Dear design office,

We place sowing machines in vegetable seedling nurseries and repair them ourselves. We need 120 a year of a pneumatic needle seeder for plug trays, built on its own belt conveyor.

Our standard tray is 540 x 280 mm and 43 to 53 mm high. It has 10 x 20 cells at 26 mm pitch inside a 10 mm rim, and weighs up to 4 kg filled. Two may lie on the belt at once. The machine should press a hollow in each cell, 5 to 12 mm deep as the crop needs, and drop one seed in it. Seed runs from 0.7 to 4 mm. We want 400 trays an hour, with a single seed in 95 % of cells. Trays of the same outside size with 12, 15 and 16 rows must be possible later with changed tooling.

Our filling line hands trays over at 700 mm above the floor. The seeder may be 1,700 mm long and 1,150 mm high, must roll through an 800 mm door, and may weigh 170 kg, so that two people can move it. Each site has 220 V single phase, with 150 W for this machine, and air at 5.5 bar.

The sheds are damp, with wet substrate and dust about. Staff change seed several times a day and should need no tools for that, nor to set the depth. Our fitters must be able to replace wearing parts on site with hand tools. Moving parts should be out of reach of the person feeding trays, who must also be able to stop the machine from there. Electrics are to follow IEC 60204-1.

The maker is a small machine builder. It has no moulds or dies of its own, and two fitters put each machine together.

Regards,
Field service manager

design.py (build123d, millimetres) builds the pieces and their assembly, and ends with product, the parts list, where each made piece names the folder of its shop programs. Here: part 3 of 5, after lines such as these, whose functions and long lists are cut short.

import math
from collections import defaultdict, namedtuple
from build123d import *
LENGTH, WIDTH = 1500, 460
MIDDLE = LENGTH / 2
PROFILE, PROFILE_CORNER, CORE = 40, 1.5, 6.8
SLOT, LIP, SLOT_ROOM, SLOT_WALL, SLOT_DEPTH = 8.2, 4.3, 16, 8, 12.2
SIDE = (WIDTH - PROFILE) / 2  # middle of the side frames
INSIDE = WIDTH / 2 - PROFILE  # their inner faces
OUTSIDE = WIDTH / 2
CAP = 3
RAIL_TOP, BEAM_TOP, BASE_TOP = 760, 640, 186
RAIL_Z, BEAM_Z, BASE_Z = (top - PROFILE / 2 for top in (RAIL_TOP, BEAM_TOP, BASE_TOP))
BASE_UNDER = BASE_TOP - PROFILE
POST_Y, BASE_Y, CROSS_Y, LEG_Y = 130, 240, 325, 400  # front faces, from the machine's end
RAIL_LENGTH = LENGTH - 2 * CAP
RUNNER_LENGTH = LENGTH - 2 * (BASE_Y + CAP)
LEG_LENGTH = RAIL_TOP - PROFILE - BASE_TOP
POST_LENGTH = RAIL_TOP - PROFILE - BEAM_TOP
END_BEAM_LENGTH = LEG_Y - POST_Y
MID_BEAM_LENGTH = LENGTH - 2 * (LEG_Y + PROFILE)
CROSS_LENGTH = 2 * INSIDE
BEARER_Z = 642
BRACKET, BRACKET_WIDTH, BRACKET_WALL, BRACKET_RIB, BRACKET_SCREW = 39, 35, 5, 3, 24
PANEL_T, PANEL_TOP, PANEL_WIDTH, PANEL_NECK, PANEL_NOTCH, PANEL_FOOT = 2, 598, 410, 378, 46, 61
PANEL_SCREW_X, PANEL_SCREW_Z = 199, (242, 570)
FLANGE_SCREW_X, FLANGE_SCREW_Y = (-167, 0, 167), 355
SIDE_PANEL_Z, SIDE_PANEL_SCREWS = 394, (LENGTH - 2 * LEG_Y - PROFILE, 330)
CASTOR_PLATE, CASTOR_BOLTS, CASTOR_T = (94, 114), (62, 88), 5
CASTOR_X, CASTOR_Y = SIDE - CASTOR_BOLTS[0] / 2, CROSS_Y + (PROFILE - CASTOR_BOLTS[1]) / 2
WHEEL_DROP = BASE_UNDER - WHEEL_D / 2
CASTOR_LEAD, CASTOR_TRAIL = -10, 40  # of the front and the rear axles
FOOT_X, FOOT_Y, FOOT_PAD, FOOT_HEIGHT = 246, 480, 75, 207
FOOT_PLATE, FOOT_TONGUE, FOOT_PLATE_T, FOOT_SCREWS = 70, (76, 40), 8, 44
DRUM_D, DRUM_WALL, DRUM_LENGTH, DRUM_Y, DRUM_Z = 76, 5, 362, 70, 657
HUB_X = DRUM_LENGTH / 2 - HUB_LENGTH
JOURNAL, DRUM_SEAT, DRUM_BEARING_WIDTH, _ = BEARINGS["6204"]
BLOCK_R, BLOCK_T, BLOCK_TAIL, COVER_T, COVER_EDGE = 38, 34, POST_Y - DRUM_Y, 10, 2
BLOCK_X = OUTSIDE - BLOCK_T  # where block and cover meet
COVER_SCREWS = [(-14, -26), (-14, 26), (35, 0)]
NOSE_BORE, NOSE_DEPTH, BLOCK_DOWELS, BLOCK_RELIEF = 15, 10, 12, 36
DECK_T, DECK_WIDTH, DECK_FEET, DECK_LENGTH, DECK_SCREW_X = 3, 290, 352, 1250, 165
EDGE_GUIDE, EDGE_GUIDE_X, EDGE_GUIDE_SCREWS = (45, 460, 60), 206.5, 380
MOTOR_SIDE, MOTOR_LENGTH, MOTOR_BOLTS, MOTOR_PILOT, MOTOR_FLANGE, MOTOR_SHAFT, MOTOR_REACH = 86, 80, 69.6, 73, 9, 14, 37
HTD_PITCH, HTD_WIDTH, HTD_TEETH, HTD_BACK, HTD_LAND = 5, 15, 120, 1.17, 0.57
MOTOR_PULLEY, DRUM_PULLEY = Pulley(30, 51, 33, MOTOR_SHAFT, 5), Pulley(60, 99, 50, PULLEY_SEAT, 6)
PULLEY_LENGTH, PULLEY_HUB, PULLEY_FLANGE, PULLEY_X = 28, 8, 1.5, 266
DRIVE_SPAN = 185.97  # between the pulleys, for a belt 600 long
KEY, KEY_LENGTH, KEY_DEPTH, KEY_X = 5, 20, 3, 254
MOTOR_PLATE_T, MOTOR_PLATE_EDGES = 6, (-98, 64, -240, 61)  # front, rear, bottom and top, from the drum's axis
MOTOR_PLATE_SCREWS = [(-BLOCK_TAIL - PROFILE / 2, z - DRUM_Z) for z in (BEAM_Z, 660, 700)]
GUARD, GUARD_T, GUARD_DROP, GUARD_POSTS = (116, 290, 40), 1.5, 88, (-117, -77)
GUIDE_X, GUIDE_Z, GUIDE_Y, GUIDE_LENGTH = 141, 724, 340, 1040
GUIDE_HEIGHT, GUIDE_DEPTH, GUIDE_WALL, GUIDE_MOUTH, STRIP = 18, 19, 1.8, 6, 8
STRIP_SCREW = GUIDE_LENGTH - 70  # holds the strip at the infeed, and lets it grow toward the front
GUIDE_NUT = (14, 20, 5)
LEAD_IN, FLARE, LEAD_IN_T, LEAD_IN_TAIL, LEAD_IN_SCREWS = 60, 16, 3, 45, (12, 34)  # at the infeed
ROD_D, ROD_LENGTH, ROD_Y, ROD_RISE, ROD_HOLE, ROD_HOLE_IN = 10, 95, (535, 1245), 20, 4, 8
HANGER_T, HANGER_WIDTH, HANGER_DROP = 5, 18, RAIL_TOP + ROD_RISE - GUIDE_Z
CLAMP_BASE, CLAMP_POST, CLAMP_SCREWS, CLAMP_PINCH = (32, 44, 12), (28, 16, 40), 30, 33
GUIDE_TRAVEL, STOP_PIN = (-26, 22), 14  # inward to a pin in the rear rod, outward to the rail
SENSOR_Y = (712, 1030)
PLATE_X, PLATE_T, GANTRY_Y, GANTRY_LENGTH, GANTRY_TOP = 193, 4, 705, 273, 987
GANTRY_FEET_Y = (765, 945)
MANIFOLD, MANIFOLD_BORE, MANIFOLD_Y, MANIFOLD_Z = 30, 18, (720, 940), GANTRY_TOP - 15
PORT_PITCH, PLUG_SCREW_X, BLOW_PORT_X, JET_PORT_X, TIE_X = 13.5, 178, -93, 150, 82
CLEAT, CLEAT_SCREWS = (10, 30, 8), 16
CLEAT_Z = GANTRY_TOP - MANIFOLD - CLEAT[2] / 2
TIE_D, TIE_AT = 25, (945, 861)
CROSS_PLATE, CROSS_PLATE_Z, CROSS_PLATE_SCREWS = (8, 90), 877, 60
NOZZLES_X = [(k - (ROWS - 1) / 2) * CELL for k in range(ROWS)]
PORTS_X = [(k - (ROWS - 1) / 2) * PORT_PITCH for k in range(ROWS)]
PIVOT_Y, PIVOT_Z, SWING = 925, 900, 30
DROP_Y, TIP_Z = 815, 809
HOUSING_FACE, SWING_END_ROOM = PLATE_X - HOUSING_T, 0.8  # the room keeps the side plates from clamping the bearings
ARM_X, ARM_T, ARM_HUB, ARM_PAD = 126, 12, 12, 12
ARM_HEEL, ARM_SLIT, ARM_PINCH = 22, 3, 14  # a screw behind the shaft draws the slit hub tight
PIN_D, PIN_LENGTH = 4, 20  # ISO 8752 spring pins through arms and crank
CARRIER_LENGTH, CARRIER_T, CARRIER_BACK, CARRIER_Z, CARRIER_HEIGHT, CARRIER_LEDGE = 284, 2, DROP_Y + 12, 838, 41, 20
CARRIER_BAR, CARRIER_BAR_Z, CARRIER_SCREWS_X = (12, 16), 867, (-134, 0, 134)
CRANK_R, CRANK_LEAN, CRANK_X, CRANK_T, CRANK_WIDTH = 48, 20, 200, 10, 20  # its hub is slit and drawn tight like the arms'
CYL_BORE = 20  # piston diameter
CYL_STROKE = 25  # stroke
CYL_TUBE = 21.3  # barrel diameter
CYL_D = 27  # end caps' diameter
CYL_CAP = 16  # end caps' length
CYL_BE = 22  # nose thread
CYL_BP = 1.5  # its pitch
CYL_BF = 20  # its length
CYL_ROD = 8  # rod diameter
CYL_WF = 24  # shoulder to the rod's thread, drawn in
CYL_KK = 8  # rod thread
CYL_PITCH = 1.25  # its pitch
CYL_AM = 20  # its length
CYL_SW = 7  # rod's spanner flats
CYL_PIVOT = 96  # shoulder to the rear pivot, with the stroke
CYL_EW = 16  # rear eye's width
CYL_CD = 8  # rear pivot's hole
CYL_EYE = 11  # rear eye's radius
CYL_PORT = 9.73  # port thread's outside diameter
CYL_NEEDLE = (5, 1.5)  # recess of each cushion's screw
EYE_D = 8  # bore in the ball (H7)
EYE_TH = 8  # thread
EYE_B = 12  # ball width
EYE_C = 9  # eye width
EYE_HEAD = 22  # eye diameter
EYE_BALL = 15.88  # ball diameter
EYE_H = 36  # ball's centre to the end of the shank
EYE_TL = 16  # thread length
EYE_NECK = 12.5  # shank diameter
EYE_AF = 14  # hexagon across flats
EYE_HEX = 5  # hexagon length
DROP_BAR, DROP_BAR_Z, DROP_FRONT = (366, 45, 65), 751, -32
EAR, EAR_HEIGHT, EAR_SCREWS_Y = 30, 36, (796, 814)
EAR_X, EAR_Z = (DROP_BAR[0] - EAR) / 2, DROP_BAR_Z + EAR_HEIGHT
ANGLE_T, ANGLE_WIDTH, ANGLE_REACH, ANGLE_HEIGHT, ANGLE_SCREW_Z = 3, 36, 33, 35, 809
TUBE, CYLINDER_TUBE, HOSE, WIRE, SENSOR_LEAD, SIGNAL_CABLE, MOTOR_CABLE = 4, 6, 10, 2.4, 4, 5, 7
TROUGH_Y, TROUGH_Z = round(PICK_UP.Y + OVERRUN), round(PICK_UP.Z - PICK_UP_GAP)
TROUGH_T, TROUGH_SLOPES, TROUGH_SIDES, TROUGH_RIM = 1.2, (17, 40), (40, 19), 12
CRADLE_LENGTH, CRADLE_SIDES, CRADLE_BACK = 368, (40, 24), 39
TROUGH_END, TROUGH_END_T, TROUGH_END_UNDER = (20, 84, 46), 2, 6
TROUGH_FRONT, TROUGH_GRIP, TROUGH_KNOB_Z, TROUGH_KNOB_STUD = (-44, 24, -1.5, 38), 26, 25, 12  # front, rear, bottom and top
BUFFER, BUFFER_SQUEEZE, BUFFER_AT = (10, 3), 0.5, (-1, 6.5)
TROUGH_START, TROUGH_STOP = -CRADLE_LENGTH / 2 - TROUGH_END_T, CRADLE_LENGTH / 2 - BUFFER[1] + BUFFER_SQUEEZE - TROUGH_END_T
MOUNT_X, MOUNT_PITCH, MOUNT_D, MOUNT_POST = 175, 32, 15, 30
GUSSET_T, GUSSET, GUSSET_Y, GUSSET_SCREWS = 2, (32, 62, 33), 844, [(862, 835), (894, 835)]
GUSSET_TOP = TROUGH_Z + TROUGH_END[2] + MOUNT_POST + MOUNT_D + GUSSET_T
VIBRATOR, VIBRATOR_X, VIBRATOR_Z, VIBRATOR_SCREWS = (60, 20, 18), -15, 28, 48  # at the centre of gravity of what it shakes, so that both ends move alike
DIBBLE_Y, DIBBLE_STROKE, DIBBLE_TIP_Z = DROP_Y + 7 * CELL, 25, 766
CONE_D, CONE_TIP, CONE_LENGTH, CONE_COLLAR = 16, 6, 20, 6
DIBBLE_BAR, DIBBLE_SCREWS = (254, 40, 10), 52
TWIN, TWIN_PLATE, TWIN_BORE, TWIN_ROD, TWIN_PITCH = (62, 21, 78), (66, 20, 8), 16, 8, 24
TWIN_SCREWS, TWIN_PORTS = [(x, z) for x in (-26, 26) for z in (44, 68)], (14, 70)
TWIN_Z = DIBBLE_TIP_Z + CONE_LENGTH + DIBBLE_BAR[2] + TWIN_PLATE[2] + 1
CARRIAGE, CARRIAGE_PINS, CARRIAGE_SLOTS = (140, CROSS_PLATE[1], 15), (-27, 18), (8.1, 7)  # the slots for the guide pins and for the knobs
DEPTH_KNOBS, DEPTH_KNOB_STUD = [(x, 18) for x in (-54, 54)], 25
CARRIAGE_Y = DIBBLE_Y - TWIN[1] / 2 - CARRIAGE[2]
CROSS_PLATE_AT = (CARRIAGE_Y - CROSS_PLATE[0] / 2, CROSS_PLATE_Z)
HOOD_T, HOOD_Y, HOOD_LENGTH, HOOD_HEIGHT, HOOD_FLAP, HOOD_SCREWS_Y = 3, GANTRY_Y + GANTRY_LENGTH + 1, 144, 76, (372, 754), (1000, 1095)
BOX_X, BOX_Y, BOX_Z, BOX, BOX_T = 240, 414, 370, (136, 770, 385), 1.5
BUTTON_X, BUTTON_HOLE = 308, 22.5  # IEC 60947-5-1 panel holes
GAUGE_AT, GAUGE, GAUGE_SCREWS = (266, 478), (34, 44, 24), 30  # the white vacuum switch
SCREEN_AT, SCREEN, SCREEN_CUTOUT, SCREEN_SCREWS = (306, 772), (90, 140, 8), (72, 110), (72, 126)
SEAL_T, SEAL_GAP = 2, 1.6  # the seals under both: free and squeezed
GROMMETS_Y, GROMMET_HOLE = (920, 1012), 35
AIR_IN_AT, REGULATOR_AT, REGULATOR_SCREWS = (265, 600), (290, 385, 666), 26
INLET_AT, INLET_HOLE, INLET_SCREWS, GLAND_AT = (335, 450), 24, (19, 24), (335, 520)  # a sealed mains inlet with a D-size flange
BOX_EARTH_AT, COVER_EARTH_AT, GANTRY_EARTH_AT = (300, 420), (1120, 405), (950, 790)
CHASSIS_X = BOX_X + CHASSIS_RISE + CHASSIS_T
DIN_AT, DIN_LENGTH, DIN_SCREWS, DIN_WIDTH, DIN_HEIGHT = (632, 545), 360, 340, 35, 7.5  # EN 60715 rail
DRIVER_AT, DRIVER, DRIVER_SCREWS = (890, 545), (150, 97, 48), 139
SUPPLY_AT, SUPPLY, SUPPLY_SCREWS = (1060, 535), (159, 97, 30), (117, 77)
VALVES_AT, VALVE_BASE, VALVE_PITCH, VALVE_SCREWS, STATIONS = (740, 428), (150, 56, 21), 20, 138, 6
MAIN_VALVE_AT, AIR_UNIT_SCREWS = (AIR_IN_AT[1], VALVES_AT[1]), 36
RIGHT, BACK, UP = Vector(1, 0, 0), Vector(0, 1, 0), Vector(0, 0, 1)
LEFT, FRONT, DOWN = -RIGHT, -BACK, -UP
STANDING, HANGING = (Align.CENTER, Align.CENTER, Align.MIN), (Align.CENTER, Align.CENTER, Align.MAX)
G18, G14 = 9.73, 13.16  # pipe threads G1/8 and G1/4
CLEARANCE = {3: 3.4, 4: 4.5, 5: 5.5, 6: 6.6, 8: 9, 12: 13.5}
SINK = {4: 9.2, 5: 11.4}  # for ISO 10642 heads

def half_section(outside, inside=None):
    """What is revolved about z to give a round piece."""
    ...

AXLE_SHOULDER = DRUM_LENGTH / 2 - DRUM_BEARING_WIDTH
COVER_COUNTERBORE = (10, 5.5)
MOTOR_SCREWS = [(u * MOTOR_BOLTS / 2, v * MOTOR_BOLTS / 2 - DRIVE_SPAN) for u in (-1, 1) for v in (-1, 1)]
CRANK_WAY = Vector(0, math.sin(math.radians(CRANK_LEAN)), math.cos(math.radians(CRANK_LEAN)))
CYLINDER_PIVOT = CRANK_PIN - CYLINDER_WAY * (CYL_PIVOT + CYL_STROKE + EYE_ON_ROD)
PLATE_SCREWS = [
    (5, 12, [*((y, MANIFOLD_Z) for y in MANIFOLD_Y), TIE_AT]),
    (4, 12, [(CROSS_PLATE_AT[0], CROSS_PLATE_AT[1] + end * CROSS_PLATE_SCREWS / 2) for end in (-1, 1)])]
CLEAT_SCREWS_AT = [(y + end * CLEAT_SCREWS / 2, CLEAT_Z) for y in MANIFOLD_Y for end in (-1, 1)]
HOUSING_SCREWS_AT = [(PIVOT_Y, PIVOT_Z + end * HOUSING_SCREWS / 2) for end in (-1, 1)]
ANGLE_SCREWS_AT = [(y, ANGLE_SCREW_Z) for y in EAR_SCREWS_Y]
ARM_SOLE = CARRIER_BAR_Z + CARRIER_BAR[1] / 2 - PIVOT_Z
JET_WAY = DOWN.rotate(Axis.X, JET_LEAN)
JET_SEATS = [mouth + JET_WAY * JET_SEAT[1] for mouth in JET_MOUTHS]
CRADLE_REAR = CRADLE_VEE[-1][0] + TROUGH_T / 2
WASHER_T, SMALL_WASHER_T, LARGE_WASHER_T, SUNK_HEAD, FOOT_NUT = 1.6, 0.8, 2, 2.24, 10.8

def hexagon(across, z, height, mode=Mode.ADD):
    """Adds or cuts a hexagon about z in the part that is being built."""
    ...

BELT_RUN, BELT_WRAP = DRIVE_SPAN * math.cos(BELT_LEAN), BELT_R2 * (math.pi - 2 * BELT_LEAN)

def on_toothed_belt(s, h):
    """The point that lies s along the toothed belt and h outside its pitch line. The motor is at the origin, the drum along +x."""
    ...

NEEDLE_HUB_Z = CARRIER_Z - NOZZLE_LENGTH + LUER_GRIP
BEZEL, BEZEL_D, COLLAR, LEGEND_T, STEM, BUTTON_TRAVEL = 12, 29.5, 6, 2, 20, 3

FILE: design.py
def make_contact_block():  # with its ring nut, under the panel
    with BuildPart() as block:
        Cylinder(15, 14, align=HANGING)
        Hole(11)
        with Locations((0, 0, -14)):
            Box(30, 38, 30, align=HANGING)
    return block.part


def make_legend_plate():
    with BuildPart() as plate:
        with BuildSketch():
            Circle(15)
            Rectangle(32, 30, align=(Align.MIN, Align.CENTER))
            Circle(BUTTON_HOLE / 2, mode=Mode.SUBTRACT)
        extrude(amount=LEGEND_T)
        with Locations((23.5, 0, LEGEND_T)):
            Box(12, 25, 1, mode=Mode.SUBTRACT)
    return plate.part


def make_vacuum_switch():
    with BuildPart() as switch:
        with BuildSketch():
            RectangleRounded(*GAUGE[:2], 4)
        extrude(amount=GAUGE[2])
        fillet(switch.edges().group_by(Axis.Z)[-1], 2)
        with BuildSketch(Plane.XY.offset(GAUGE[2] / 2)):  # seam
            Rectangle(GAUGE[0] + 2, GAUGE[1] + 2)
            RectangleRounded(GAUGE[0] - 1, GAUGE[1] - 1, 3.5, mode=Mode.SUBTRACT)
        extrude(amount=0.6, mode=Mode.SUBTRACT)
        with Locations((0, 0, GAUGE[2])):
            Box(18, 32, 2, mode=Mode.SUBTRACT)  # display
        Cylinder(7, 10, align=HANGING)
        with GridLocations(0, GAUGE_SCREWS, 1, 2):
            Cylinder(1.5, 8, align=STANDING, mode=Mode.SUBTRACT)
    return switch.part


def make_touch_panel():
    with BuildPart() as panel:
        with BuildSketch():
            RectangleRounded(*SCREEN[:2], 3)
        extrude(amount=SCREEN[2] - 1)
        Box(*SCREEN_CUTOUT, 32, align=HANGING)
        with GridLocations(*SCREEN_SCREWS, 2, 2):
            Cylinder(2, 6, align=STANDING, mode=Mode.SUBTRACT)
    return panel.part


def make_panel_seal():  # drawn free
    with BuildPart() as seal:
        with BuildSketch():
            RectangleRounded(*SCREEN[:2], 3)
            Rectangle(*SCREEN_CUTOUT, mode=Mode.SUBTRACT)
            with GridLocations(*SCREEN_SCREWS, 2, 2):
                Circle(CLEARANCE[4] / 2, mode=Mode.SUBTRACT)
        extrude(amount=-SEAL_T)
    return seal.part


def make_switch_seal():  # drawn free
    with BuildPart() as seal:
        with BuildSketch():
            RectangleRounded(GAUGE[0] - 2, GAUGE[1] - 2, 3)
            Circle(7, mode=Mode.SUBTRACT)
            with GridLocations(0, GAUGE_SCREWS, 1, 2):
                Circle(CLEARANCE[3] / 2, mode=Mode.SUBTRACT)
        extrude(amount=-SEAL_T)
    return seal.part


def make_touch_glass():
    with BuildPart() as glass:
        with BuildSketch():
            RectangleRounded(SCREEN[0] - 2, SCREEN[1] - 2, 2)
        extrude(amount=1)
    return glass.part


def make_grommet(ways):
    r, lip = GROMMET_HOLE / 2, GROMMET_HOLE / 2 + 2.5
    with BuildPart() as grommet:
        revolve(half_section([(r, -BOX_T - 2), (lip, -BOX_T), (r, -BOX_T), (r, 0), (lip, 0), (lip, 1.5), (lip - 1.5, 2.5)]), Axis.Z)
        for radius, angle, d in ways:
            with Locations(Vector(radius, 0).rotate(Axis.Z, angle)):
                Hole(d / 2)
    return grommet.part


REGULATOR, REGULATOR_BACK = 40, BOX_Y - REGULATOR_AT[1]
REGULATOR_PORTS = [(FRONT, G14, 8), (RIGHT, G18, 8), (UP, 30, 8), (DOWN, 30, 8)]  # outlet, gauge, bonnet and bowl


def make_regulator_body():
    with BuildPart() as body:
        Box(REGULATOR, REGULATOR, REGULATOR)
        chamfer(body.edges().filter_by(Axis.Z), 3)
        Box(36, REGULATOR_BACK, 16, align=(Align.CENTER, Align.MIN, Align.CENTER))
        with Locations([Plane((side * REGULATOR_SCREWS / 2, REGULATOR_BACK, 0), z_dir=BACK) for side in (-1, 1)]):
            Hole(2.5, 11)
        for way, d, depth in REGULATOR_PORTS:
            with Locations(Plane(way * REGULATOR / 2, z_dir=way)):
                Hole(d / 2, depth)
        with Locations(Plane((-REGULATOR / 2, 0, 0), z_dir=LEFT)):  # inlet, with a sleeve shut-off valve and a coupling plug that points down
            Cylinder(10, 26, align=STANDING)
        with Locations((-REGULATOR / 2 - 17, 0, 0)):
            Cylinder(6, 36, align=HANGING)
    return body.part


def make_regulator_knob():
    with BuildPart() as knob:
        revolve(half_section([(15, -7), (15, 0), (16, 0), (16, 15), (15, 15), (15, 52), (14, 53)]), Axis.Z)
        with Locations((0, 0, 53)):
            Hole(11, 1)
            with PolarLocations(15.6, 12):
                Cylinder(1.5, 34, align=HANGING, mode=Mode.SUBTRACT)
    return knob.part


def make_regulator_gauge():
    with BuildPart() as gauge:
        revolve(half_section([(G18 / 2, -7), (G18 / 2, 0), (6, 0), (6, 10), (17, 10), (20, 13), (20, 30), (19, 32)]), Axis.Z)
        with Locations((0, 0, 32)):
            Hole(17.5, 1.5)
    return gauge.part


def make_regulator_bowl():
    with BuildPart() as bowl:
        revolve(half_section([(15, -7), (15, 0), (18, 0), (18, 10), (16, 10), (16, 58), (10, 68), (4, 68), (4, 82)]), Axis.Z)
    return bowl.part


def make_mains_inlet():
    with BuildPart() as inlet:
        with BuildSketch():
            RectangleRounded(26, 31, 3.5)
        extrude(amount=5)
        Cylinder(INLET_HOLE / 2 - 0.2, 22, align=HANGING)
        with Locations((0, 0, 5)):
            Hole(10, 17)
        with Locations((-6, -2, -12), (6, -2, -12), (0, 5, -12)):
            Box(2, 4, 14, align=STANDING)
        with Locations([(-side * INLET_SCREWS[0] / 2, side * INLET_SCREWS[1] / 2) for side in (-1, 1)]):
            Hole(1.5)
    return inlet.part


SILENCER_NECK = 15


def make_silencer():  # its neck and push-in port pass through the wall at z = 0
    with BuildPart() as silencer:
        revolve(half_section([(8, -SILENCER_NECK), (8, 0), (8.5, 0), (8.5, 5), (6, 28)]), Axis.Z)
        hexagon(19, 0, 5)
        with Locations(Plane((0, 0, -SILENCER_NECK), z_dir=DOWN)):
            Hole(HOSE / 2, SILENCER_NECK)
    return silencer.part


def make_gland():
    with BuildPart() as gland:
        revolve(half_section([(8, -8), (8, 0), (7.6, 0), (7.6, 5.5), (10.6, 5.5), (10.6, 19), (7.6, 25)]), Axis.Z)
        hexagon(19, 0, 3.5)
        Hole(4)
    return gland.part


def make_din_rail():
    with BuildPart() as rail:
        with BuildSketch(Plane.YZ):
            half = [(12.5, 1), (12.5, DIN_HEIGHT), (DIN_WIDTH / 2, DIN_HEIGHT), (DIN_WIDTH / 2, DIN_HEIGHT - 1), (13.5, DIN_HEIGHT - 1), (13.5, 0)]
            Polygon(*half, *[(-y, z) for y, z in reversed(half)], align=None)
        extrude(amount=DIN_LENGTH / 2, both=True)
        with GridLocations(DIN_SCREWS, 0, 2, 1):
            Hole(CLEARANCE[4] / 2)
    return rail.part


def make_rail_unit(size, poles):
    """A unit that clips on the DIN rail, with a row of screw terminals along each shoulder."""
    width, height, depth = size
    with BuildPart() as unit:
        with Locations((0, 0, DIN_HEIGHT)):
            Box(width, height, 0.7 * depth, align=STANDING)
            Box(width, 0.55 * height, depth, align=STANDING)
        for side in (-1, 1):
            with BuildSketch(Plane.YZ):
                Polygon(*[(side * (DIN_WIDTH / 2 + y), DIN_HEIGHT + z) for y, z in ((0, 0), (0, -1), (-0.5, -1), (0.5, -4), (1.5, -4), (1.5, 0))][::side], align=None)
            extrude(amount=width / 2, both=True)
        with Locations((0, 0, DIN_HEIGHT + 0.7 * depth)), GridLocations(width / poles, 0.78 * height, poles, 2):
            Box(4.5, 4.5, 4, align=HANGING, mode=Mode.SUBTRACT)
    return unit.part


def make_stepper_driver():
    length, width, height = DRIVER
    with BuildPart() as driver:
        Box(length, width, 3, align=STANDING)
        Box(length - 24, width, height, align=STANDING)
        with Locations((0, 12, height)), GridLocations(10, 0, 11, 1):
            Box(6, width - 24, 16, align=HANGING, mode=Mode.SUBTRACT)  # fins
        with Locations((-30, -width / 2, 20), (30, -width / 2, 20)):
            Box(46, 20, 14)  # plug-in terminals
        with GridLocations(DRIVER_SCREWS, 0, 2, 1):
            Hole(CLEARANCE[4] / 2)
    return driver.part


def make_power_supply():
    length, width, height = SUPPLY
    with BuildPart() as supply:
        Box(*SUPPLY, align=STANDING)
        with Locations((length / 2, 0, height)):
            Box(34, 70, 28, mode=Mode.SUBTRACT)  # terminals
        with Locations((-10, 0, height)), GridLocations(9, 0, 12, 1):
            Box(4, width - 24, 2, mode=Mode.SUBTRACT)  # vents
        with GridLocations(*SUPPLY_SCREWS, 2, 2):
            Cylinder(1.5, 5, align=STANDING, mode=Mode.SUBTRACT)
    return supply.part


VALVE, VALVE_PORTS, VALVE_BOLTS, PORT_HEIGHT = (18, 56, 27), 20, 46, 8
AIR_UNIT, AIR_RISE = (50, 24, 26), AIR_IN_AT[0] - CHASSIS_X
THROTTLE, THROTTLE_NECK = (38, 20, 22), 10


def port(at, way, d):
    """Adds a push-in port to the part that is being built."""
    with Locations(Plane(at, z_dir=way)):
        Cylinder(d / 2, PORT_HEIGHT, align=STANDING)


def make_valve_base():
    with BuildPart() as base:
        Box(*VALVE_BASE, align=STANDING)
        with GridLocations(VALVE_SCREWS, 0, 2, 1):
            Hole(CLEARANCE[4] / 2)
        for side in (-1, 1):  # supply and common exhaust
            port((side * VALVE_BASE[0] / 2, 0, AIR_RISE), RIGHT * side, 16)
        with Locations((0, 0, VALVE_BASE[2])), GridLocations(VALVE_PITCH, VALVE_BOLTS, STATIONS, 2):
            Hole(1.5, 10)
    return base.part


def make_valve(outlets):
    with BuildPart() as valve:
        Box(*VALVE, align=STANDING)
        with Locations((0, VALVE[1] / 2, 3)):
            Box(16, 30, 22, align=(Align.CENTER, Align.MIN, Align.MIN))  # coil
        with Locations((0, 0, VALVE[2])), GridLocations(0, VALVE_PORTS, 1, outlets):
            Cylinder(7.5, PORT_HEIGHT, align=STANDING)
        with GridLocations(0, VALVE_BOLTS, 1, 2):
            Hole(CLEARANCE[3] / 2)
    return valve.part


def make_main_valve():
    with BuildPart() as valve:
        Box(*AIR_UNIT, align=STANDING)
        port((0, -AIR_UNIT[1] / 2, AIR_RISE), FRONT, 16)
        for side in (-1, 1):  # exhaust and outlet
            port((side * AIR_UNIT[0] / 2, 0, AIR_RISE), RIGHT * side, 16)
        with Locations((0, AIR_UNIT[1] / 2, 3)):
            Box(22, 30, 22, align=(Align.CENTER, Align.MIN, Align.MIN))  # coil
        with GridLocations(AIR_UNIT_SCREWS, 0, 2, 1):
            Hole(CLEARANCE[4] / 2)
    return valve.part


def make_throttle():  # its neck and knob pass through the wall at z = 0
    with BuildPart() as throttle:
        Box(*THROTTLE, align=HANGING)
        revolve(half_section([(6, 0), (6, THROTTLE_NECK), (3, THROTTLE_NECK), (3, THROTTLE_NECK + 4), (5, THROTTLE_NECK + 4), (5, THROTTLE_NECK + 14)]), Axis.Z)
        for side in (-1, 1):
            port((side * VALVE_PORTS / 2, 0, -THROTTLE[2]), DOWN, 16)
    return throttle.part


def make_air_unit(d, length, gauge=False):
    """The ejector with its silencer, or the filter with its bowl and gauge port: two ports face +z."""
    with BuildPart() as unit:
        Box(*AIR_UNIT, align=STANDING)
        with Locations((0, 0, AIR_UNIT[2])), GridLocations(16, 0, 2, 1):
            Cylinder(6, PORT_HEIGHT, align=STANDING)
        with Locations(Plane((0, -AIR_UNIT[1] / 2, AIR_UNIT[2] / 2), z_dir=FRONT)):
            Cylinder(d / 2, length, align=STANDING)
        if gauge:
            port((-AIR_UNIT[0] / 2, 0, AIR_UNIT[2] / 2), LEFT, 10)
        with GridLocations(AIR_UNIT_SCREWS, 0, 2, 1):
            Hole(CLEARANCE[4] / 2)
    return unit.part


TAG_T, TAG_LENGTH = 0.8, 18


def make_earth_tag():
    with BuildPart() as tag:
        Cylinder(4.5, TAG_T, align=STANDING)
        Box(TAG_LENGTH, 4, TAG_T, align=(Align.MIN, Align.CENTER, Align.MIN))
        with Locations((TAG_LENGTH, 0, 0)):
            Box(10, 5, 5, align=(Align.MAX, Align.CENTER, Align.MIN))
        Hole(2.15)
    return tag.part


def make_cyl_body():
    end = CYL_EYE - CYL_PIVOT  # rear cap's face
    with BuildPart() as body:
        with Locations((0, 0, -CYL_CAP / 2), (0, 0, end + CYL_CAP / 2)):
            Cylinder(CYL_D / 2, CYL_CAP)
        chamfer(body.edges(), 0.5)
        with Locations((0, 0, end / 2)):
            Cylinder(CYL_TUBE / 2, -end - CYL_CAP)
        with Locations((0, 0, -CYL_CAP + 1), (0, 0, end + CYL_CAP - 1)):
            Cylinder(CYL_TUBE / 2 + 0.5, 4)  # barrel rolled into the caps
        with Locations((0, 0, CYL_BF / 2)):
            Cylinder(CYL_BE / 2, CYL_BF)
        chamfer(body.edges().group_by(Axis.Z)[-1], CYL_BP * 0.6)
        with Locations((0, 0, end - CYL_EYE / 2)):
            Box(CYL_EW, 2 * CYL_EYE, CYL_EYE)
        with Locations(Location((0, 0, -CYL_PIVOT), (0, 90, 0))):
            Cylinder(CYL_EYE, CYL_EW)
            Cylinder(CYL_CD / 2, 2 * CYL_EW, mode=Mode.SUBTRACT)
        with Locations((0, 0, end / 2)):
            Cylinder(CYL_BORE / 2, -end - 2 * CYL_CAP, mode=Mode.SUBTRACT)
        with Locations((0, 0, CYL_BF - CYL_CAP)):
            Cylinder(CYL_ROD / 2 + 0.1, 2 * CYL_BF, mode=Mode.SUBTRACT)
        with Locations(Location((0, CYL_D / 2, -CYL_CAP / 2), (90, 0, 0)), Location((0, CYL_D / 2, end + CYL_CAP / 2), (90, 0, 0))):
            Cylinder(CYL_PORT / 2, 10, mode=Mode.SUBTRACT)
        with Locations([Plane((CYL_D / 2, 0, z), z_dir=RIGHT) for z in (-CYL_CAP / 2, end + CYL_CAP / 2)]):
            Hole(CYL_NEEDLE[0] / 2, CYL_NEEDLE[1])
    return body.part


def make_cyl_rod():
    low = CYL_EYE - CYL_PIVOT + CYL_CAP + 0.1
    with BuildPart() as rod:
        with Locations((0, 0, low)):
            Cylinder(CYL_BORE / 2 - 0.1, -CYL_CAP - CYL_STROKE - low - 0.1, align=(Align.CENTER, Align.CENTER, Align.MIN))  # piston
            Cylinder(CYL_ROD / 2, CYL_WF - low, align=(Align.CENTER, Align.CENTER, Align.MIN))
        flat = CYL_WF - CYL_BF - 0.5
        with Locations((CYL_SW, 0, CYL_WF - flat / 2), (-CYL_SW, 0, CYL_WF - flat / 2)):
            Box(CYL_SW, CYL_ROD, flat, mode=Mode.SUBTRACT)  # spanner flats
        with Locations((0, 0, CYL_WF + CYL_AM / 2)):
            Cylinder(CYL_KK / 2, CYL_AM)
        chamfer(rod.edges().group_by(Axis.Z)[-1], CYL_PITCH * 0.6)
    return rod.part


def make_eye_body():
    with BuildPart() as body:
        with Locations(Location((0, 0, 0), (90, 0, 0))):
            Cylinder(EYE_HEAD / 2, EYE_C)
        fillet(body.edges().filter_by(GeomType.CIRCLE), EYE_C * 0.15)
        with Locations((0, 0, -EYE_H)):
            Cylinder(EYE_NECK / 2, EYE_H - EYE_BALL / 4 - EYE_HEAD / 4, align=(Align.CENTER, Align.CENTER, Align.MIN))
        with BuildSketch(Plane.XY.offset(-EYE_H)):
            RegularPolygon(EYE_AF / 2, 6, major_radius=False)
        extrude(amount=EYE_HEX)
        with Locations((0, 0, -EYE_H)):
            Cylinder(EYE_TH / 2, EYE_TL, align=(Align.CENTER, Align.CENTER, Align.MIN), mode=Mode.SUBTRACT)  # tapped
        with Locations(Location((0, EYE_C / 2, 0), (90, 0, 0)), Location((0, -EYE_C / 2, 0), (90, 0, 0))):
            Cylinder(EYE_BALL * 0.35 + EYE_HEAD * 0.15, EYE_C * 0.1, mode=Mode.SUBTRACT)  # the race lies a little below the eye's faces
        Sphere(EYE_BALL / 2 + 0.03, mode=Mode.SUBTRACT)
    return body.part


def make_eye_ball():
    with BuildPart() as ball:
        Sphere(EYE_BALL / 2)
        Box(EYE_BALL, EYE_B, EYE_BALL, mode=Mode.INTERSECT)
        with Locations(Location((0, 0, 0), (90, 0, 0))):
            Cylinder(EYE_D / 2, EYE_B, mode=Mode.SUBTRACT)
    return ball.part


# ================================================================ Where each copy goes, and in which order
PLACES, BODIES, JOINS, SCREW_SIZES = defaultdict(list), defaultdict(list, frame=[]), [], set()
SIDES = ENDS = (-1, 1)  # left and right; front and rear


def place(piece, at, z=UP, x=None, body="frame"):
    """Sets one more copy of a piece with its own z and x along those ways, and gives the copy's name."""
    PLACES[piece].append(Plane(at, x_dir=x or (BACK if abs(z.X) > 0.9 else RIGHT), z_dir=z).location)
    name = f"{piece}-{len(PLACES[piece])}"
    BODIES[body].append(name)
    return name


class Group:
    """Pieces that are put together on the bench, step by step."""

    def __init__(self, name, body="frame"):
        self.name, self.body, self.steps = name, body, []

    def put(self, copies, way=None, travel=30, reach=(), **more):
        """They come from that way; reach lists the moves that bring them there, from the inside outward."""
        if reach:
            more["path"] = [tuple(move) for move in (way * travel, *reach)]
        elif way and self.steps:
            more.update({"from": tuple(way), "travel": travel})
        self.steps.append({"put": copies, **more})
        return copies

    def fit(self, piece, at, z=UP, x=None, **how):
        return self.fit_all(piece, [at], z, x, **how)[0]

    def fit_all(self, piece, points, z=UP, x=None, way=None, travel=30, body=None, reach=()):
        return self.put([place(piece, at, z, x, body or self.body) for at in points], way or z, travel, reach)

    def screws(self, kind, d, length, points, out, body=None, reach=()):
        """Screws whose heads face out."""
        SCREW_SIZES.add((kind, d, length))
        seat = out * ((SUNK_HEAD * d - SINK[d]) / 2 if kind == "Sunk" else 0)
        return self.fit_all(screw_name(kind, d, length), [Vector(at) + seat for at in points], out, travel=length + 2, body=body, reach=reach)

    def take(self, group, way, travel=30, reach=()):
        first = not self.steps
        self.steps.append({"group": group.name, "steps": group.steps})
        self.put(["@" + group.name], None if first else way, travel, reach)

def screw_name(kind, d, length):
    return f"{kind} screw {'' if kind == 'Tapping' else 'M'}{d}x{length}"


class Profile(Group):
    """A length of profile, with the slot nuts that are slid into it beforehand."""

    def __init__(self, piece, at, z, x, length):
        self.copy, self.nuts, self.way, self.length = place(piece, at, z, x), [], z, length
        super().__init__(self.copy.lower().replace("-", " ") + " with nuts")
        self.put([self.copy])

    def nut(self, size, at, out, along):
        if not self.nuts:
            self.put(self.nuts, self.way, self.length + 10)
        self.nuts.append(place(f"Slot nut M{size}", Vector(at) - out * LIP, out, along))


def bolt_on(group, profile, points, out, along, thickness, length=18, kind="Frame", size=8, reach=()):
    """Screws something of that thickness to a profile, at points on the profile's face."""
    for at in points:
        profile.nut(size, at, out, along)
    return group.screws(kind, size, length, [Vector(at) + out * thickness for at in points], out, reach=reach)


def bracket(group, corner, a, b):
    return group.fit("Corner bracket", corner, b, a, way=(a + b).normalized())


def bracket_screw(group, corner, along, out, profile, reach=()):
    bolt_on(group, profile, [Vector(corner) + along * BRACKET_SCREW], out, along, BRACKET_WALL, reach=reach)


def corner_joint(corner, a, profile_a, b, profile_b):
    """A bracket whose legs run along a and b on those two profiles."""
    bracket(machine, corner, a, b)
    bracket_screw(machine, corner, a, b, profile_a)
    bracket_screw(machine, corner, b, a, profile_b)


def from_end(end, y):
    return MIDDLE + end * (MIDDLE - y)


def bearing(group, number, at, z, inner_body, outer_body):
    rings = [place(f"Bearing {number} inner", at, z, body=inner_body), place(f"Bearing {number} outer", at, z, body=outer_body)]
    return group.put(rings, z, 70)


def star_knob(group, piece, at, out, body="frame"):
    return group.put([place(piece + part, at, out, body=body) for part in ("", " stud")], out)


def clinch_nuts(group, sheet, points, out, piece="Clinch nut"):
    JOINS.extend([nut, sheet, "press"] for nut in group.fit_all(piece, points, out, travel=5))


machine = Group("machine")
CORNERS = [(side, end) for end in ENDS for side in SIDES]

# ---- Base, castors and feet
runners = {side: Profile("Base runner", (side * SIDE, BASE_Y + CAP, BASE_Z), BACK, RIGHT, RUNNER_LENGTH) for side in SIDES}
crosses = {end: Profile("Cross member", (end * INSIDE, from_end(end, CROSS_Y + PROFILE / 2), BASE_Z), LEFT * end, FRONT * end, CROSS_LENGTH) for end in ENDS}
machine.take(runners[-1], UP)
for profile in (*crosses.values(), runners[1]):
    machine.take(profile, UP, 50)
WHEELS = []
for side, end in CORNERS:
    corner_joint((side * INSIDE, from_end(end, CROSS_Y), BASE_Z), BACK * end, runners[side], LEFT * side, crosses[end])
    name = f"{'front' if end < 0 else 'rear'} {'left' if side < 0 else 'right'}"
    top = Vector(side * CASTOR_X, from_end(end, CASTOR_Y), BASE_UNDER)
    hub = top + Vector(0, CASTOR_TRAIL if end > 0 else CASTOR_LEAD, -WHEEL_DROP)
    if end < 0:
        castor = [place("Left fork" if side < 0 else "Right fork", top)]
    else:
        castor = [place("Swivel plate", top), place("Swivel fork", top, body=name + " fork")]
        WHEELS.append({"name": name + " swivel", "type": "hinge", "on": "frame", "moves": name + " fork", "at": tuple(top), "axis": tuple(UP)})
    WHEELS.append({"name": name + " wheel", "type": "hinge", "on": "frame" if end < 0 else name + " fork", "moves": name + " wheel", "at": tuple(hub), "axis": tuple(RIGHT)})
    wheel = [place(piece, hub, RIGHT, body=name + " wheel") for piece in ("Tyre", "Wheel centre")]
    JOINS.append([*wheel, "glue"])  # the tread is cast onto the centre
    machine.put(castor + wheel, DOWN)
    bolt_on(machine, runners[side], [top + Vector(side * CASTOR_BOLTS[0], k * CASTOR_BOLTS[1]) / 2 for k in ENDS], DOWN, FRONT * end, CASTOR_T)
    bolt_on(machine, crosses[end], [top - Vector(side * CASTOR_BOLTS[0], end * CASTOR_BOLTS[1]) / 2], DOWN, LEFT * side, CASTOR_T)
    y = from_end(end, FOOT_Y)
    machine.fit("Foot plate", (side * SIDE, y, BASE_UNDER - FOOT_PLATE_T), UP, RIGHT * side, way=DOWN)
    bolt_on(machine, runners[side], [(side * SIDE, y + k * FOOT_SCREWS / 2, BASE_UNDER) for k in ENDS], DOWN, BACK, FOOT_PLATE_T, 20)
    foot = Group(name + " foot with nut")
    foot.fit("Levelling foot", (side * FOOT_X, y, 0))
    foot.fit("Foot nut", (side * FOOT_X, y, BASE_UNDER - FOOT_PLATE_T - FOOT_NUT), travel=90)
    machine.take(foot, DOWN, 75)
    machine.fit("Foot nut", (side * FOOT_X, y, BASE_UNDER), travel=70)
    JOINS.append([machine.fit("End cap", (side * SIDE, from_end(end, BASE_Y + CAP), BASE_Z), BACK * end), runners[side].copy, "press"])

# ---- Legs, panels, beams and deck
legs, bearers, beams, posts = {}, {}, {}, {}
for side, end in CORNERS:
    legs[side, end] = Profile("Left leg" if side == end else "Right leg", (side * SIDE, from_end(end, LEG_Y + PROFILE / 2), BASE_TOP), UP, LEFT * end, LEG_LENGTH)
    machine.take(legs[side, end], UP)
    corner_joint((side * SIDE, from_end(end, LEG_Y), BASE_TOP), BACK * end, runners[side], UP, legs[side, end])
for end in ENDS:
    machine.fit("End panel", (0, from_end(end, LEG_Y), BASE_TOP), UP, LEFT * end, travel=30)
    machine.screws("Tapping", 4.2, 9.5, [(side * PANEL_SCREW_X, from_end(end, LEG_Y - PANEL_T), z) for side in SIDES for z in PANEL_SCREW_Z], BACK * end)
    machine.screws("Tapping", 4.2, 9.5, [(x, from_end(end, FLANGE_SCREW_Y), BASE_TOP + PANEL_T) for x in FLANGE_SCREW_X], UP)
    y = from_end(end, LEG_Y + PROFILE / 2)
    bearers[end] = Profile("Deck bearer", (-INSIDE, y, BEARER_Z), RIGHT, BACK, CROSS_LENGTH)
    machine.take(bearers[end], UP, 110)
    for side in SIDES:
        machine.screws("Frame", 8, 55, [(side * OUTSIDE, y, BEARER_Z)], RIGHT * side)
for side in SIDES:
    beams[side] = Profile("Middle beam", (side * SIDE, LEG_Y + PROFILE, BEAM_Z), BACK, RIGHT, MID_BEAM_LENGTH)
    machine.take(beams[side], UP, 130)
    for end in ENDS:
        corner_joint((side * SIDE, from_end(end, LEG_Y + PROFILE), BEAM_TOP), FRONT * end, beams[side], UP, legs[side, end])
        beams[side, end] = Profile("End beam", (side * SIDE, from_end(end, POST_Y), BEAM_Z), FRONT * end, RIGHT, END_BEAM_LENGTH)
        machine.take(beams[side, end], BACK * end)
        corner_joint((side * SIDE, from_end(end, LEG_Y), BEAM_TOP), BACK * end, beams[side, end], UP, legs[side, end])
        posts[side, end] = Profile("Drum post", (side * SIDE, from_end(end, POST_Y + PROFILE / 2), BEAM_TOP), UP, RIGHT, POST_LENGTH)
        machine.take(posts[side, end], UP)
    machine.fit("Side panel", (side * OUTSIDE, MIDDLE, SIDE_PANEL_Z), RIGHT * side, way=(RIGHT * side + UP * 3).normalized(), travel=60)
    for end in ENDS:
        points = [(side * OUTSIDE, MIDDLE + end * SIDE_PANEL_SCREWS[0] / 2, SIDE_PANEL_Z + k * SIDE_PANEL_SCREWS[1] / 2) for k in ENDS]
        bolt_on(machine, legs[side, end], points, RIGHT * side, UP, PANEL_T, 12, "Button", 6)
machine.fit("Deck", (0, MIDDLE, BEARER_Z + PROFILE / 2), travel=70)
for end in ENDS:
    bolt_on(machine, bearers[end], [(side * DECK_SCREW_X, from_end(end, LEG_Y + PROFILE / 2), BEARER_Z + PROFILE / 2) for side in SIDES], UP, RIGHT, DECK_T, 12, "Socket", 6)


# ---- Drums, each with its two blocks
def groove_way(s, centre):
    """The way from a pulley's centre to the belt's tooth nearest s, so that a groove can be turned to it."""
    u, v = on_toothed_belt((s // HTD_PITCH + 0.5) * HTD_PITCH, 0)
    return Vector(0, v, u - centre).normalized()


DRUM_KEY_WAY, MOTOR_KEY_WAY = groove_way(BELT_RUN + BELT_WRAP / 2, DRIVE_SPAN), groove_way(HTD_PITCH * HTD_TEETH - 30, 0)
for end, body in ((-1, "front drum"), (1, "drive drum")):
    unit, centre = Group(body + " unit", body), Vector(0, from_end(end, DRUM_Y), DRUM_Z)
    tube = unit.fit("Drum tube", centre, RIGHT)
    hub = "Idler hub" if end < 0 else "Drive hub"
    hubs = [unit.fit(hub, centre + LEFT * HUB_X, LEFT)]
    shaft = unit.fit("Idler axle", centre, RIGHT, FRONT, travel=420, body="frame") if end < 0 else unit.fit("Drive shaft", centre, RIGHT, DRUM_KEY_WAY, travel=420)
    hubs.append(unit.fit(hub, centre + RIGHT * HUB_X, RIGHT, travel=115))
    for side, hub in zip(SIDES, hubs):
        out, tail = RIGHT * side, FRONT * end
        JOINS.append([hub, tube, "press"])
        block_at = centre + out * OUTSIDE
        head = Group(f"{body} block {'left' if side < 0 else 'right'}")
        block = head.fit("Tension block" if end < 0 else "Bearing block", block_at, -out, tail)
        for dowel in head.fit_all("Dowel", [centre + out * SIDE + tail * (BLOCK_TAIL - 9) + UP * k * BLOCK_DOWELS for k in ENDS], tail):
            JOINS.append([dowel, block, "press"])
        if end < 0:
            inner, outer = bearing(unit, "6204", centre + out * AXLE_SHOULDER, out, "frame", body)
            JOINS += [[inner, shaft, "press"], [outer, hub, "press"]]
        else:
            inner, outer = bearing(head, "6204", centre + out * (BLOCK_X + DRUM_BEARING_WIDTH), -out, body, "frame")
            JOINS += [[hub, shaft, "press"], [inner, shaft, "press"], [outer, block, "press"]]
        head.fit("Block cover", centre + out * BLOCK_X, -out, tail)
        seat = centre + out * (BLOCK_X - COVER_T + COVER_COUNTERBORE[1])
        head.screws("Socket", 5, 12, [seat + tail * u + UP * v for u, v in COVER_SCREWS], -out)
        unit.take(head, out, 90)
        if end < 0:
            unit.screws("Socket", 8, 45, [centre + out * SIDE + FRONT * (BLOCK_R - NOSE_DEPTH)], FRONT, "frame")
    machine.take(unit, BACK * end)
    for side in SIDES:
        corner = Vector(side * SIDE, from_end(end, POST_Y + PROFILE), BEAM_TOP)
        bracket(machine, corner, FRONT * end, UP)
        machine.screws("Frame", 8, 60, [corner + FRONT * end * BRACKET_WALL + UP * (DRUM_Z - BEAM_TOP)], FRONT * end)
        bracket_screw(machine, corner, FRONT * end, UP, beams[side, end])
machine.put([place("Conveyor belt", (0, MIDDLE, DRUM_Z))], in_place="wound")  # threaded round the drums open, and closed there with the lacing's pin
for side in SIDES:
    machine.fit("Belt edge guide", (side * EDGE_GUIDE_X, MIDDLE, BEAM_TOP), UP, RIGHT * side, travel=90)
    points = [Vector(side * SIDE, MIDDLE + end * EDGE_GUIDE_SCREWS / 2, BEAM_TOP) for end in ENDS]
    bolt_on(machine, beams[side], points, UP, BACK, EDGE_GUIDE[2], 70, "Flange", 6)

# ---- Belt drive
DRIVE_AT = Vector(OUTSIDE, LENGTH - DRUM_Y, DRUM_Z)
MOTOR_AT = DRIVE_AT + DOWN * DRIVE_SPAN
drive = Group("motor on its plate")
drive.fit("Motor plate", DRIVE_AT, RIGHT)
drive.put([place("Motor", MOTOR_AT, RIGHT), place("Motor shaft", MOTOR_AT, RIGHT, MOTOR_KEY_WAY, "rotor")], LEFT, 45)
drive.screws("Socket", 6, 16, [DRIVE_AT + Vector(-MOTOR_FLANGE, u, v) for u, v in MOTOR_SCREWS], LEFT)
machine.take(drive, RIGHT, 130)
for (u, v), profile, along in zip(MOTOR_PLATE_SCREWS, (beams[1, 1], posts[1, 1], posts[1, 1]), (FRONT, UP, DOWN)):
    bolt_on(machine, profile, [DRIVE_AT + Vector(0, u, v)], RIGHT, along, MOTOR_PLATE_T)
for piece, size, at, way, body, shaft in (("Motor pulley", MOTOR_PULLEY, MOTOR_AT, MOTOR_KEY_WAY, "rotor", "Motor shaft-1"), ("Drum pulley", DRUM_PULLEY, DRIVE_AT, DRUM_KEY_WAY, "drive drum", "Drive shaft-1")):
    JOINS.append([machine.fit("Key", at + RIGHT * (KEY_X - OUTSIDE) + way * (size.bore / 2 - KEY_DEPTH), way, RIGHT, travel=10, body=body), shaft, "press"])
    hub, across = at + RIGHT * (PULLEY_X - OUTSIDE), LEFT.cross(way)
    machine.fit(piece, hub, LEFT, way, way=RIGHT, travel=35, body=body)
    machine.fit(f"Set screw M{size.screw}", hub + LEFT * PULLEY_HUB / 2 + across * (size.bore / 2 + 8), across, RIGHT, travel=20, body=body)
machine.put([place("Toothed belt", MOTOR_AT + RIGHT * (PULLEY_X - OUTSIDE - (PULLEY_LENGTH + PULLEY_HUB) / 2), LEFT, UP)], in_place="wound")  # slipped over the pulleys while the plate is slack
machine.fit_all("Guard post", [DRIVE_AT + Vector(MOTOR_PLATE_T, 0, v) for v in GUARD_POSTS], RIGHT)
machine.fit("Drive guard", DRIVE_AT + Vector(MOTOR_PLATE_T, 0, -GUARD_DROP), RIGHT, travel=45)
machine.screws("Button", 5, 10, [DRIVE_AT + Vector(MOTOR_PLATE_T + GUARD[2] + GUARD_T, 0, v) for v in GUARD_POSTS], RIGHT)

# ---- Top rails, with their brackets screwed on first
rails = {}
for side in SIDES:
    rails[side] = Profile("Top rail", (side * SIDE, from_end(side, CAP), RAIL_Z), FRONT * side, LEFT * side, RAIL_LENGTH)
    under = [((side * SIDE, from_end(end, y), RAIL_TOP - PROFILE), BACK * end * way, upright[side, end]) for end in ENDS for y, way, upright in ((LEG_Y, 1, legs), (POST_Y + PROFILE, -1, posts))]
    rail = Group(f"{'left' if side < 0 else 'right'} rail with brackets")
    rail.take(rails[side], UP)
    for corner, along, _ in under:
        bracket(rail, corner, along, DOWN)
        bracket_screw(rail, corner, along, DOWN, rails[side])
    for end in ENDS:
        JOINS.append([rail.fit("End cap", (side * SIDE, from_end(end, CAP), RAIL_Z), BACK * end), rails[side].copy, "press"])
    machine.take(rail, UP, 50)
    for corner, along, upright in under:
        bracket_screw(machine, corner, DOWN, along, upright, [along * 25, RIGHT * side * 60])
for y in SENSOR_Y:
    machine.fit("Tray sensor", (INSIDE, y, RAIL_Z), LEFT, BACK)
    bolt_on(machine, rails[1], [(INSIDE, y, RAIL_Z)], LEFT, BACK, 3, 12, "Button", 5)

# ---- Tray guides
GUIDE_JOINTS = []
for side in SIDES:
    name, out = f"{'left' if side < 0 else 'right'} guide", RIGHT * side
    guide, back = Group(name + " unit", name), side * (GUIDE_X + GUIDE_DEPTH)
    for piece in ("Guide channel", "Guide strip"):
        guide.fit(piece, (side * GUIDE_X, GUIDE_Y, GUIDE_Z), BACK, out, travel=GUIDE_LENGTH + 5)
    for end, y in zip((1, -1), reversed(ROD_Y)):
        low, high = Vector(back, y, GUIDE_Z), Vector(back, y, RAIL_TOP + ROD_RISE)
        guide.fit("Guide nut", low - out * (GUIDE_WALL + GUIDE_NUT[2]), out, UP, way=BACK * end, travel=220)
        guide.fit("Guide hanger", low, out, UP)
        guide.screws("Button", 5, 12, [low + out * HANGER_T], out)
        rod = guide.fit("Guide rod", high + out * HANGER_T, out, UP)
        guide.screws("Socket", 6, 16, [high], -out)
        clamp = guide.fit("Rod clamp", (side * SIDE, y, RAIL_TOP), way=out, travel=75, body="frame")
        guide.screws("Socket", 5, 12, [(side * SIDE, y - CLAMP_POST[1] / 2 + 3.5, RAIL_TOP + CLAMP_PINCH)], FRONT, "frame")
        if end > 0:
            JOINS.append([guide.fit("Stop pin", high + out * (HANGER_T + ROD_LENGTH - ROD_HOLE_IN) + UP * STOP_PIN / 2), rod, "press"])
    anchor = Vector(side * GUIDE_X, GUIDE_Y + STRIP_SCREW, GUIDE_Z)
    guide.fit("Guide nut", anchor + out * (STRIP + GUIDE_WALL), out, UP, way=BACK, travel=90)
    guide.screws("Sunk", 5, 16, [anchor], -out)
    infeed = Vector(side * GUIDE_X, GUIDE_Y + GUIDE_LENGTH, GUIDE_Z)
    tail = [infeed + out * GUIDE_DEPTH + FRONT * y for y in LEAD_IN_SCREWS]
    guide.fit_all("Guide nut", [at - out * (GUIDE_WALL + GUIDE_NUT[2]) for at in tail], out, UP, way=BACK, travel=50)
    guide.fit("Guide lead-in", infeed, UP * side, out, way=out)
    guide.screws("Button", 5, 10, [at + out * LEAD_IN_T for at in tail], out)
    machine.take(guide, UP, 60)
    for y in ROD_Y:
        for end in ENDS:
            bolt_on(machine, rails[side], [(side * SIDE, y + end * CLAMP_SCREWS / 2, RAIL_TOP)], UP, BACK * end, CLAMP_BASE[2] - 5, 16, "Socket", 5)
    GUIDE_JOINTS.append({"name": name, "type": "slide", "on": "frame", "moves": name, "at": (side * SIDE, ROD_Y[0], RAIL_TOP + ROD_RISE), "axis": tuple(out), "range": list(GUIDE_TRAVEL), "holds_by": [clamp, rod]})

# ---- Gantry: side plates
PIVOT = Vector(0, PIVOT_Y, PIVOT_Z)
plates = {}
for side, hand in zip(SIDES, ("Left", "Right")):
    plate, out = Group(hand.lower() + " plate with fittings"), RIGHT * side
    inner, outer = side * PLATE_X, side * (PLATE_X + PLATE_T)
    plate.fit(hand + " side plate", (inner, GANTRY_Y, RAIL_TOP))
    plate.fit_all("Manifold cleat", [(inner - side * CLEAT[0] / 2, y, CLEAT_Z) for y in MANIFOLD_Y], way=-out)
    plate.screws("Sunk", 4, 12, [(outer, y, z) for y, z in CLEAT_SCREWS_AT], out)
    housing = plate.fit("Bearing housing", PIVOT + out * PLATE_X, -out, UP)
    plate.screws("Button", 3, 8, [(side * HOUSING_FACE, y, z) for y, z in HOUSING_SCREWS_AT], -out)
    ring, race = bearing(plate, "6800", PIVOT + out * PLATE_X, -out, "needle bar", "frame")
    JOINS += [[race, housing, "press"], [ring, "Swing shaft-1", "press"]]
    hanger = Group(hand.lower() + " hanger with nuts")
    clinch_nuts(hanger, hanger.fit(hand + " trough hanger", (inner, GUSSET_Y, GUSSET_TOP)), [(inner - side * GUSSET_T, y, z) for y, z in GUSSET_SCREWS], -out)
    plate.take(hanger, -out)
    plate.fit_all("Washer M4", [(outer, y, z) for y, z in GUSSET_SCREWS], out)
    plate.screws("Socket", 4, 10, [(outer + side * SMALL_WASHER_T, y, z) for y, z in GUSSET_SCREWS], out)
    plate.fit("Height bracket", (inner, sum(EAR_SCREWS_Y) / 2, EAR_Z), UP, out, way=-out)
    plate.fit_all("Washer M4", [(inner - side * ANGLE_T, y, z) for y, z in ANGLE_SCREWS_AT], -out)
    plate.screws("Socket", 4, 8, [(inner - side * (ANGLE_T + SMALL_WASHER_T), y, z) for y, z in ANGLE_SCREWS_AT], -out)
    plates[side] = plate
POST_AT = Vector(PLATE_X + PLATE_T, CYLINDER_PIVOT.Y, CYLINDER_PIVOT.Z)
plates[1].fit("Pivot post", POST_AT, RIGHT)
plates[1].screws("Sunk", 5, 12, [POST_AT + LEFT * PLATE_T], LEFT)
GANTRY_EARTH = Vector(PLATE_X + PLATE_T, *GANTRY_EARTH_AT)
plates[1].fit("Earth tag", GANTRY_EARTH, RIGHT)
plates[1].fit("Washer M4", GANTRY_EARTH + RIGHT * TAG_T, RIGHT)
plates[1].screws("Button", 4, 6, [GANTRY_EARTH + RIGHT * (TAG_T + SMALL_WASHER_T)], RIGHT)

# ---- Needle bar. Its screws, and those of crank, cylinder, trough and dibbler, go in with medium threadlocker
swing = Group("needle bar unit", "needle bar")
swing_shaft = swing.fit("Swing shaft", PIVOT, RIGHT, UP)
for side in SIDES:
    arm = swing.fit("Swing arm", PIVOT + RIGHT * (side * ARM_X - ARM_T / 2), RIGHT, way=RIGHT * side, travel=100)
    pin = swing.fit("Cross pin", PIVOT + Vector(side * ARM_X, 0, PIN_LENGTH / 2))
    JOINS += [[pin, arm, "press"], [pin, swing_shaft, "press"]]
swing.screws("Socket", 4, 20, [PIVOT + Vector(side * ARM_X, ARM_PINCH, ARM_HUB) for side in SIDES], UP)
swing.fit("Carrier bar", (0, CARRIER_BACK + CARRIER_BAR[0] / 2, CARRIER_BAR_Z), way=DOWN)
swing.screws("Socket", 4, 20, [(side * ARM_X, CARRIER_BACK + CARRIER_BAR[0] / 2, PIVOT_Z + ARM_SOLE + ARM_PAD) for side in SIDES], UP)
swing.fit("Nozzle carrier", (0, CARRIER_BACK, CARRIER_Z), way=FRONT)
swing.screws("Button", 4, 10, [(x, CARRIER_BACK - CARRIER_T, CARRIER_BAR_Z) for x in CARRIER_SCREWS_X], FRONT)
swing.fit_all("Nozzle fitting", [(x, DROP_Y, CARRIER_Z + CARRIER_T) for x in NOZZLES_X])
for x, nozzle in zip(NOZZLES_X, swing.fit_all("Nozzle", [(x, DROP_Y, CARRIER_Z) for x in NOZZLES_X], DOWN)):
    hub, _ = swing.put([place("Needle hub", (x, DROP_Y, NEEDLE_HUB_Z), DOWN, body=swing.body), place("Needle", (x, DROP_Y, TIP_Z), body=swing.body)], DOWN, 10)
    JOINS.append([hub, nozzle, "press"])

# ---- Manifolds
manifolds = []
for piece, y, face, low_port in (("Vacuum manifold", MANIFOLD_Y[0], BACK, BLOW_PORT_X), ("Jet manifold", MANIFOLD_Y[1], FRONT, JET_PORT_X)):
    group, centre = Group(piece.lower() + " with fittings"), Vector(0, y, MANIFOLD_Z)
    tube = group.fit(piece, centre)
    for side in SIDES:
        JOINS.append([group.fit("Manifold plug", centre + RIGHT * side * PLATE_X, LEFT * side, UP, way=RIGHT * side), tube, "glue"])  # with pipe sealant
    group.screws("Socket", 5, 16, [(side * PLUG_SCREW_X, y, GANTRY_TOP) for side in SIDES], UP)
    group.fit_all("Tube elbow", [centre + RIGHT * x + face * MANIFOLD / 2 for x in PORTS_X], face, UP, travel=10)
    group.fit("Hose fitting", centre + Vector(low_port, 0, -MANIFOLD / 2), DOWN)
    manifolds.append(group)
manifolds[0].fit("Hose elbow", (0, GANTRY_Y, MANIFOLD_Z), FRONT, RIGHT)

# ---- Cradle and trough, each TIG-welded at both ends; the trough's seams are laid inside, and dressed flush outside
TROUGH_AT = Vector(0, TROUGH_Y, TROUGH_Z)
MOUNTS = {side: [TROUGH_AT + Vector(side * MOUNT_X, end * MOUNT_PITCH / 2, TROUGH_END[2]) for end in ENDS] for side in SIDES}
welded, cradle, trough = Group("cradle weldment"), Group("cradle unit"), Group("trough weldment", "trough")
channel = welded.fit("Trough cradle", TROUGH_AT)
for side, piece in zip(SIDES, ("Trough mouth", "Trough end")):
    ear = Group(piece.lower() + " with nuts")
    sheet = ear.fit(piece, TROUGH_AT + RIGHT * side * CRADLE_LENGTH / 2, UP, RIGHT * side)
    clinch_nuts(ear, sheet, [at + DOWN * TROUGH_END_T for at in MOUNTS[side]], DOWN)
    if side < 0:
        clinch_nuts(ear, sheet, [TROUGH_AT + Vector(-CRADLE_LENGTH / 2, 0, TROUGH_KNOB_Z)], RIGHT, "Knob nut")
    welded.take(ear, RIGHT * side)
    JOINS.append([sheet, channel, "weld"])
cradle.take(welded, UP)
JOINS.append([cradle.fit("Trough buffer", TROUGH_AT + Vector(CRADLE_LENGTH / 2, *BUFFER_AT), RIGHT, way=LEFT), sheet, "glue"])  # the knob presses the trough's far end on it, so that it doesn't rattle
cradle.fit_all("Trough post", MOUNTS[-1] + MOUNTS[1])
cradle.fit_all("Rubber mount", [at + UP * MOUNT_POST for at in MOUNTS[-1] + MOUNTS[1]])
VIBRATOR_AT = TROUGH_AT + Vector(VIBRATOR_X, CRADLE_REAR, VIBRATOR_Z)
cradle.fit("Vibrator", VIBRATOR_AT, BACK)
cradle.screws("Button", 4, 10, [VIBRATOR_AT + Vector(end * VIBRATOR_SCREWS / 2, -TROUGH_T) for end in ENDS], FRONT)
channel = trough.fit("Seed trough", TROUGH_AT)
JOINS.append([trough.fit("Trough wall", TROUGH_AT + RIGHT * TROUGH_STOP, RIGHT), channel, "weld"])
JOINS.append([trough.fit("Trough front", TROUGH_AT + RIGHT * TROUGH_START, way=LEFT), channel, "weld"])

# ---- Drop bar
DROP_AT, drop = Vector(0, DROP_Y, DROP_BAR_Z), Group("drop bar with fittings")
drop.fit("Drop bar", DROP_AT)
drop.fit_all("Jet fitting", [DROP_AT + seat for seat in JET_SEATS], -JET_WAY)

# ---- Dibbler, on its carriage
TWIN_AT, DIBBLE_BAR_Z, CARRIAGE_AT = Vector(0, DIBBLE_Y, TWIN_Z), DIBBLE_TIP_Z + CONE_LENGTH, Vector(0, CARRIAGE_Y, CROSS_PLATE_Z)
comb, dibbler, cross = Group("dibbler bar with cones", "dibbler"), Group("dibbler unit", "carriage"), Group("cross plate with pins")
comb.fit("Dibbler bar", (0, DIBBLE_Y, DIBBLE_BAR_Z))
comb.fit_all("Dibbler cone", [(x, DIBBLE_Y, DIBBLE_BAR_Z) for x in NOZZLES_X], DOWN)
comb.screws("Sunk", 5, 16, [(x, DIBBLE_Y, DIBBLE_BAR_Z + DIBBLE_BAR[2]) for x in NOZZLES_X], UP)
dibbler.put([place("Dibbler cylinder", TWIN_AT, body="carriage"), place("Dibbler slide", TWIN_AT, body="dibbler")])
dibbler.take(comb, DOWN)
UNDER_SLIDE = [Vector(side * DIBBLE_SCREWS / 2, DIBBLE_Y, DIBBLE_BAR_Z) for side in SIDES]
dibbler.fit_all("Washer M4", UNDER_SLIDE, DOWN, body="dibbler")
dibbler.screws("Socket", 4, 16, [at + DOWN * SMALL_WASHER_T for at in UNDER_SLIDE], DOWN, "dibbler")
dibbler.fit("Dibbler carriage", CARRIAGE_AT, BACK, LEFT, way=FRONT)
dibbler.screws("Socket", 4, 30, [TWIN_AT + Vector(x, TWIN[1] / 2, z) for x, z in TWIN_SCREWS], BACK)
dibbler.fit_all("Small flow control", [TWIN_AT + Vector(0, TWIN[1] / 2, z) for z in TWIN_PORTS], BACK, RIGHT)
sheet = cross.fit("Cross plate", (0, *CROSS_PLATE_AT))
JOINS += [[dowel, sheet, "press"] for dowel in cross.fit_all("Dowel", [CARRIAGE_AT + Vector(0, -CROSS_PLATE[0], z) for z in CARRIAGE_PINS], BACK)]

# ---- The gantry is built up on its left plate, closed by the right one, and set on the rails
gantry = Group("gantry")
gantry.take(plates[-1], UP)
gantry.take(swing, RIGHT)
gantry.fit("Tie shaft", (0, *TIE_AT), RIGHT)
gantry.take(cross, RIGHT)
for group in manifolds:
    gantry.take(group, RIGHT)
for side in SIDES:
    if side > 0:
        gantry.take(plates[1], RIGHT, 45)
    for size, length, points in PLATE_SCREWS:
        gantry.screws("Sunk", size, length, [(side * (PLATE_X + PLATE_T), y, z) for y, z in points], RIGHT * side)
gantry.take(cradle, DOWN, 100)
gantry.screws("Button", 4, 8, [(at.X, at.Y, GUSSET_TOP) for at in MOUNTS[-1] + MOUNTS[1]], UP)
gantry.take(dibbler, BACK)
for x, z in DEPTH_KNOBS:
    gantry.fit("Washer M6", CARRIAGE_AT + Vector(x, CARRIAGE[2], z), BACK)
    star_knob(gantry, "Depth knob", CARRIAGE_AT + Vector(x, CARRIAGE[2] + WASHER_T, z), BACK)
machine.take(gantry, UP, 60)
for side in SIDES:
    bolt_on(machine, rails[side], [(side * SIDE, y, RAIL_TOP) for y in GANTRY_FEET_Y], UP, BACK, PLATE_T, 16)
JOINS.append([machine.put([place("Cable tie", (TIE_X, MANIFOLD_Y[0], MANIFOLD_Z))], in_place="tied")[0], "Vacuum manifold-1", "tie"])

# ---- What is taken off in use goes on last: drop bar, trough and hood
machine.take(drop, FRONT, 42, [UP * 60, FRONT * 150])
machine.screws("Socket", 5, 16, [(side * EAR_X, y, EAR_Z + ANGLE_T) for side in SIDES for y in EAR_SCREWS_Y], UP)
machine.take(trough, LEFT, CRADLE_LENGTH + 20)
TROUGH_KNOB_AT = TROUGH_AT + Vector(TROUGH_START - TROUGH_END_T, 0, TROUGH_KNOB_Z)
star_knob(machine, "Trough knob", TROUGH_KNOB_AT, LEFT, "trough knob")
machine.fit("Dibbler hood", (0, HOOD_Y, RAIL_TOP), way=BACK, travel=70, reach=[UP * 120])
for side in SIDES:
    points = [Vector(side * SIDE, y, RAIL_TOP) for y in HOOD_SCREWS_Y]
    machine.fit_all("Washer M6", [at + UP * HOOD_T for at in points])
    bolt_on(machine, rails[side], points, UP, BACK, HOOD_T + WASHER_T, 16, "Button", 6)

# ---- Crank and swing cylinder. The rod end sets where the needles stop in the trough; the cushions are set so that the bar comes in without a knock
crank = machine.fit("Crank", PIVOT + RIGHT * CRANK_X, RIGHT, CRANK_WAY, body="needle bar")
CRANK_SIDE = RIGHT.cross(CRANK_WAY)
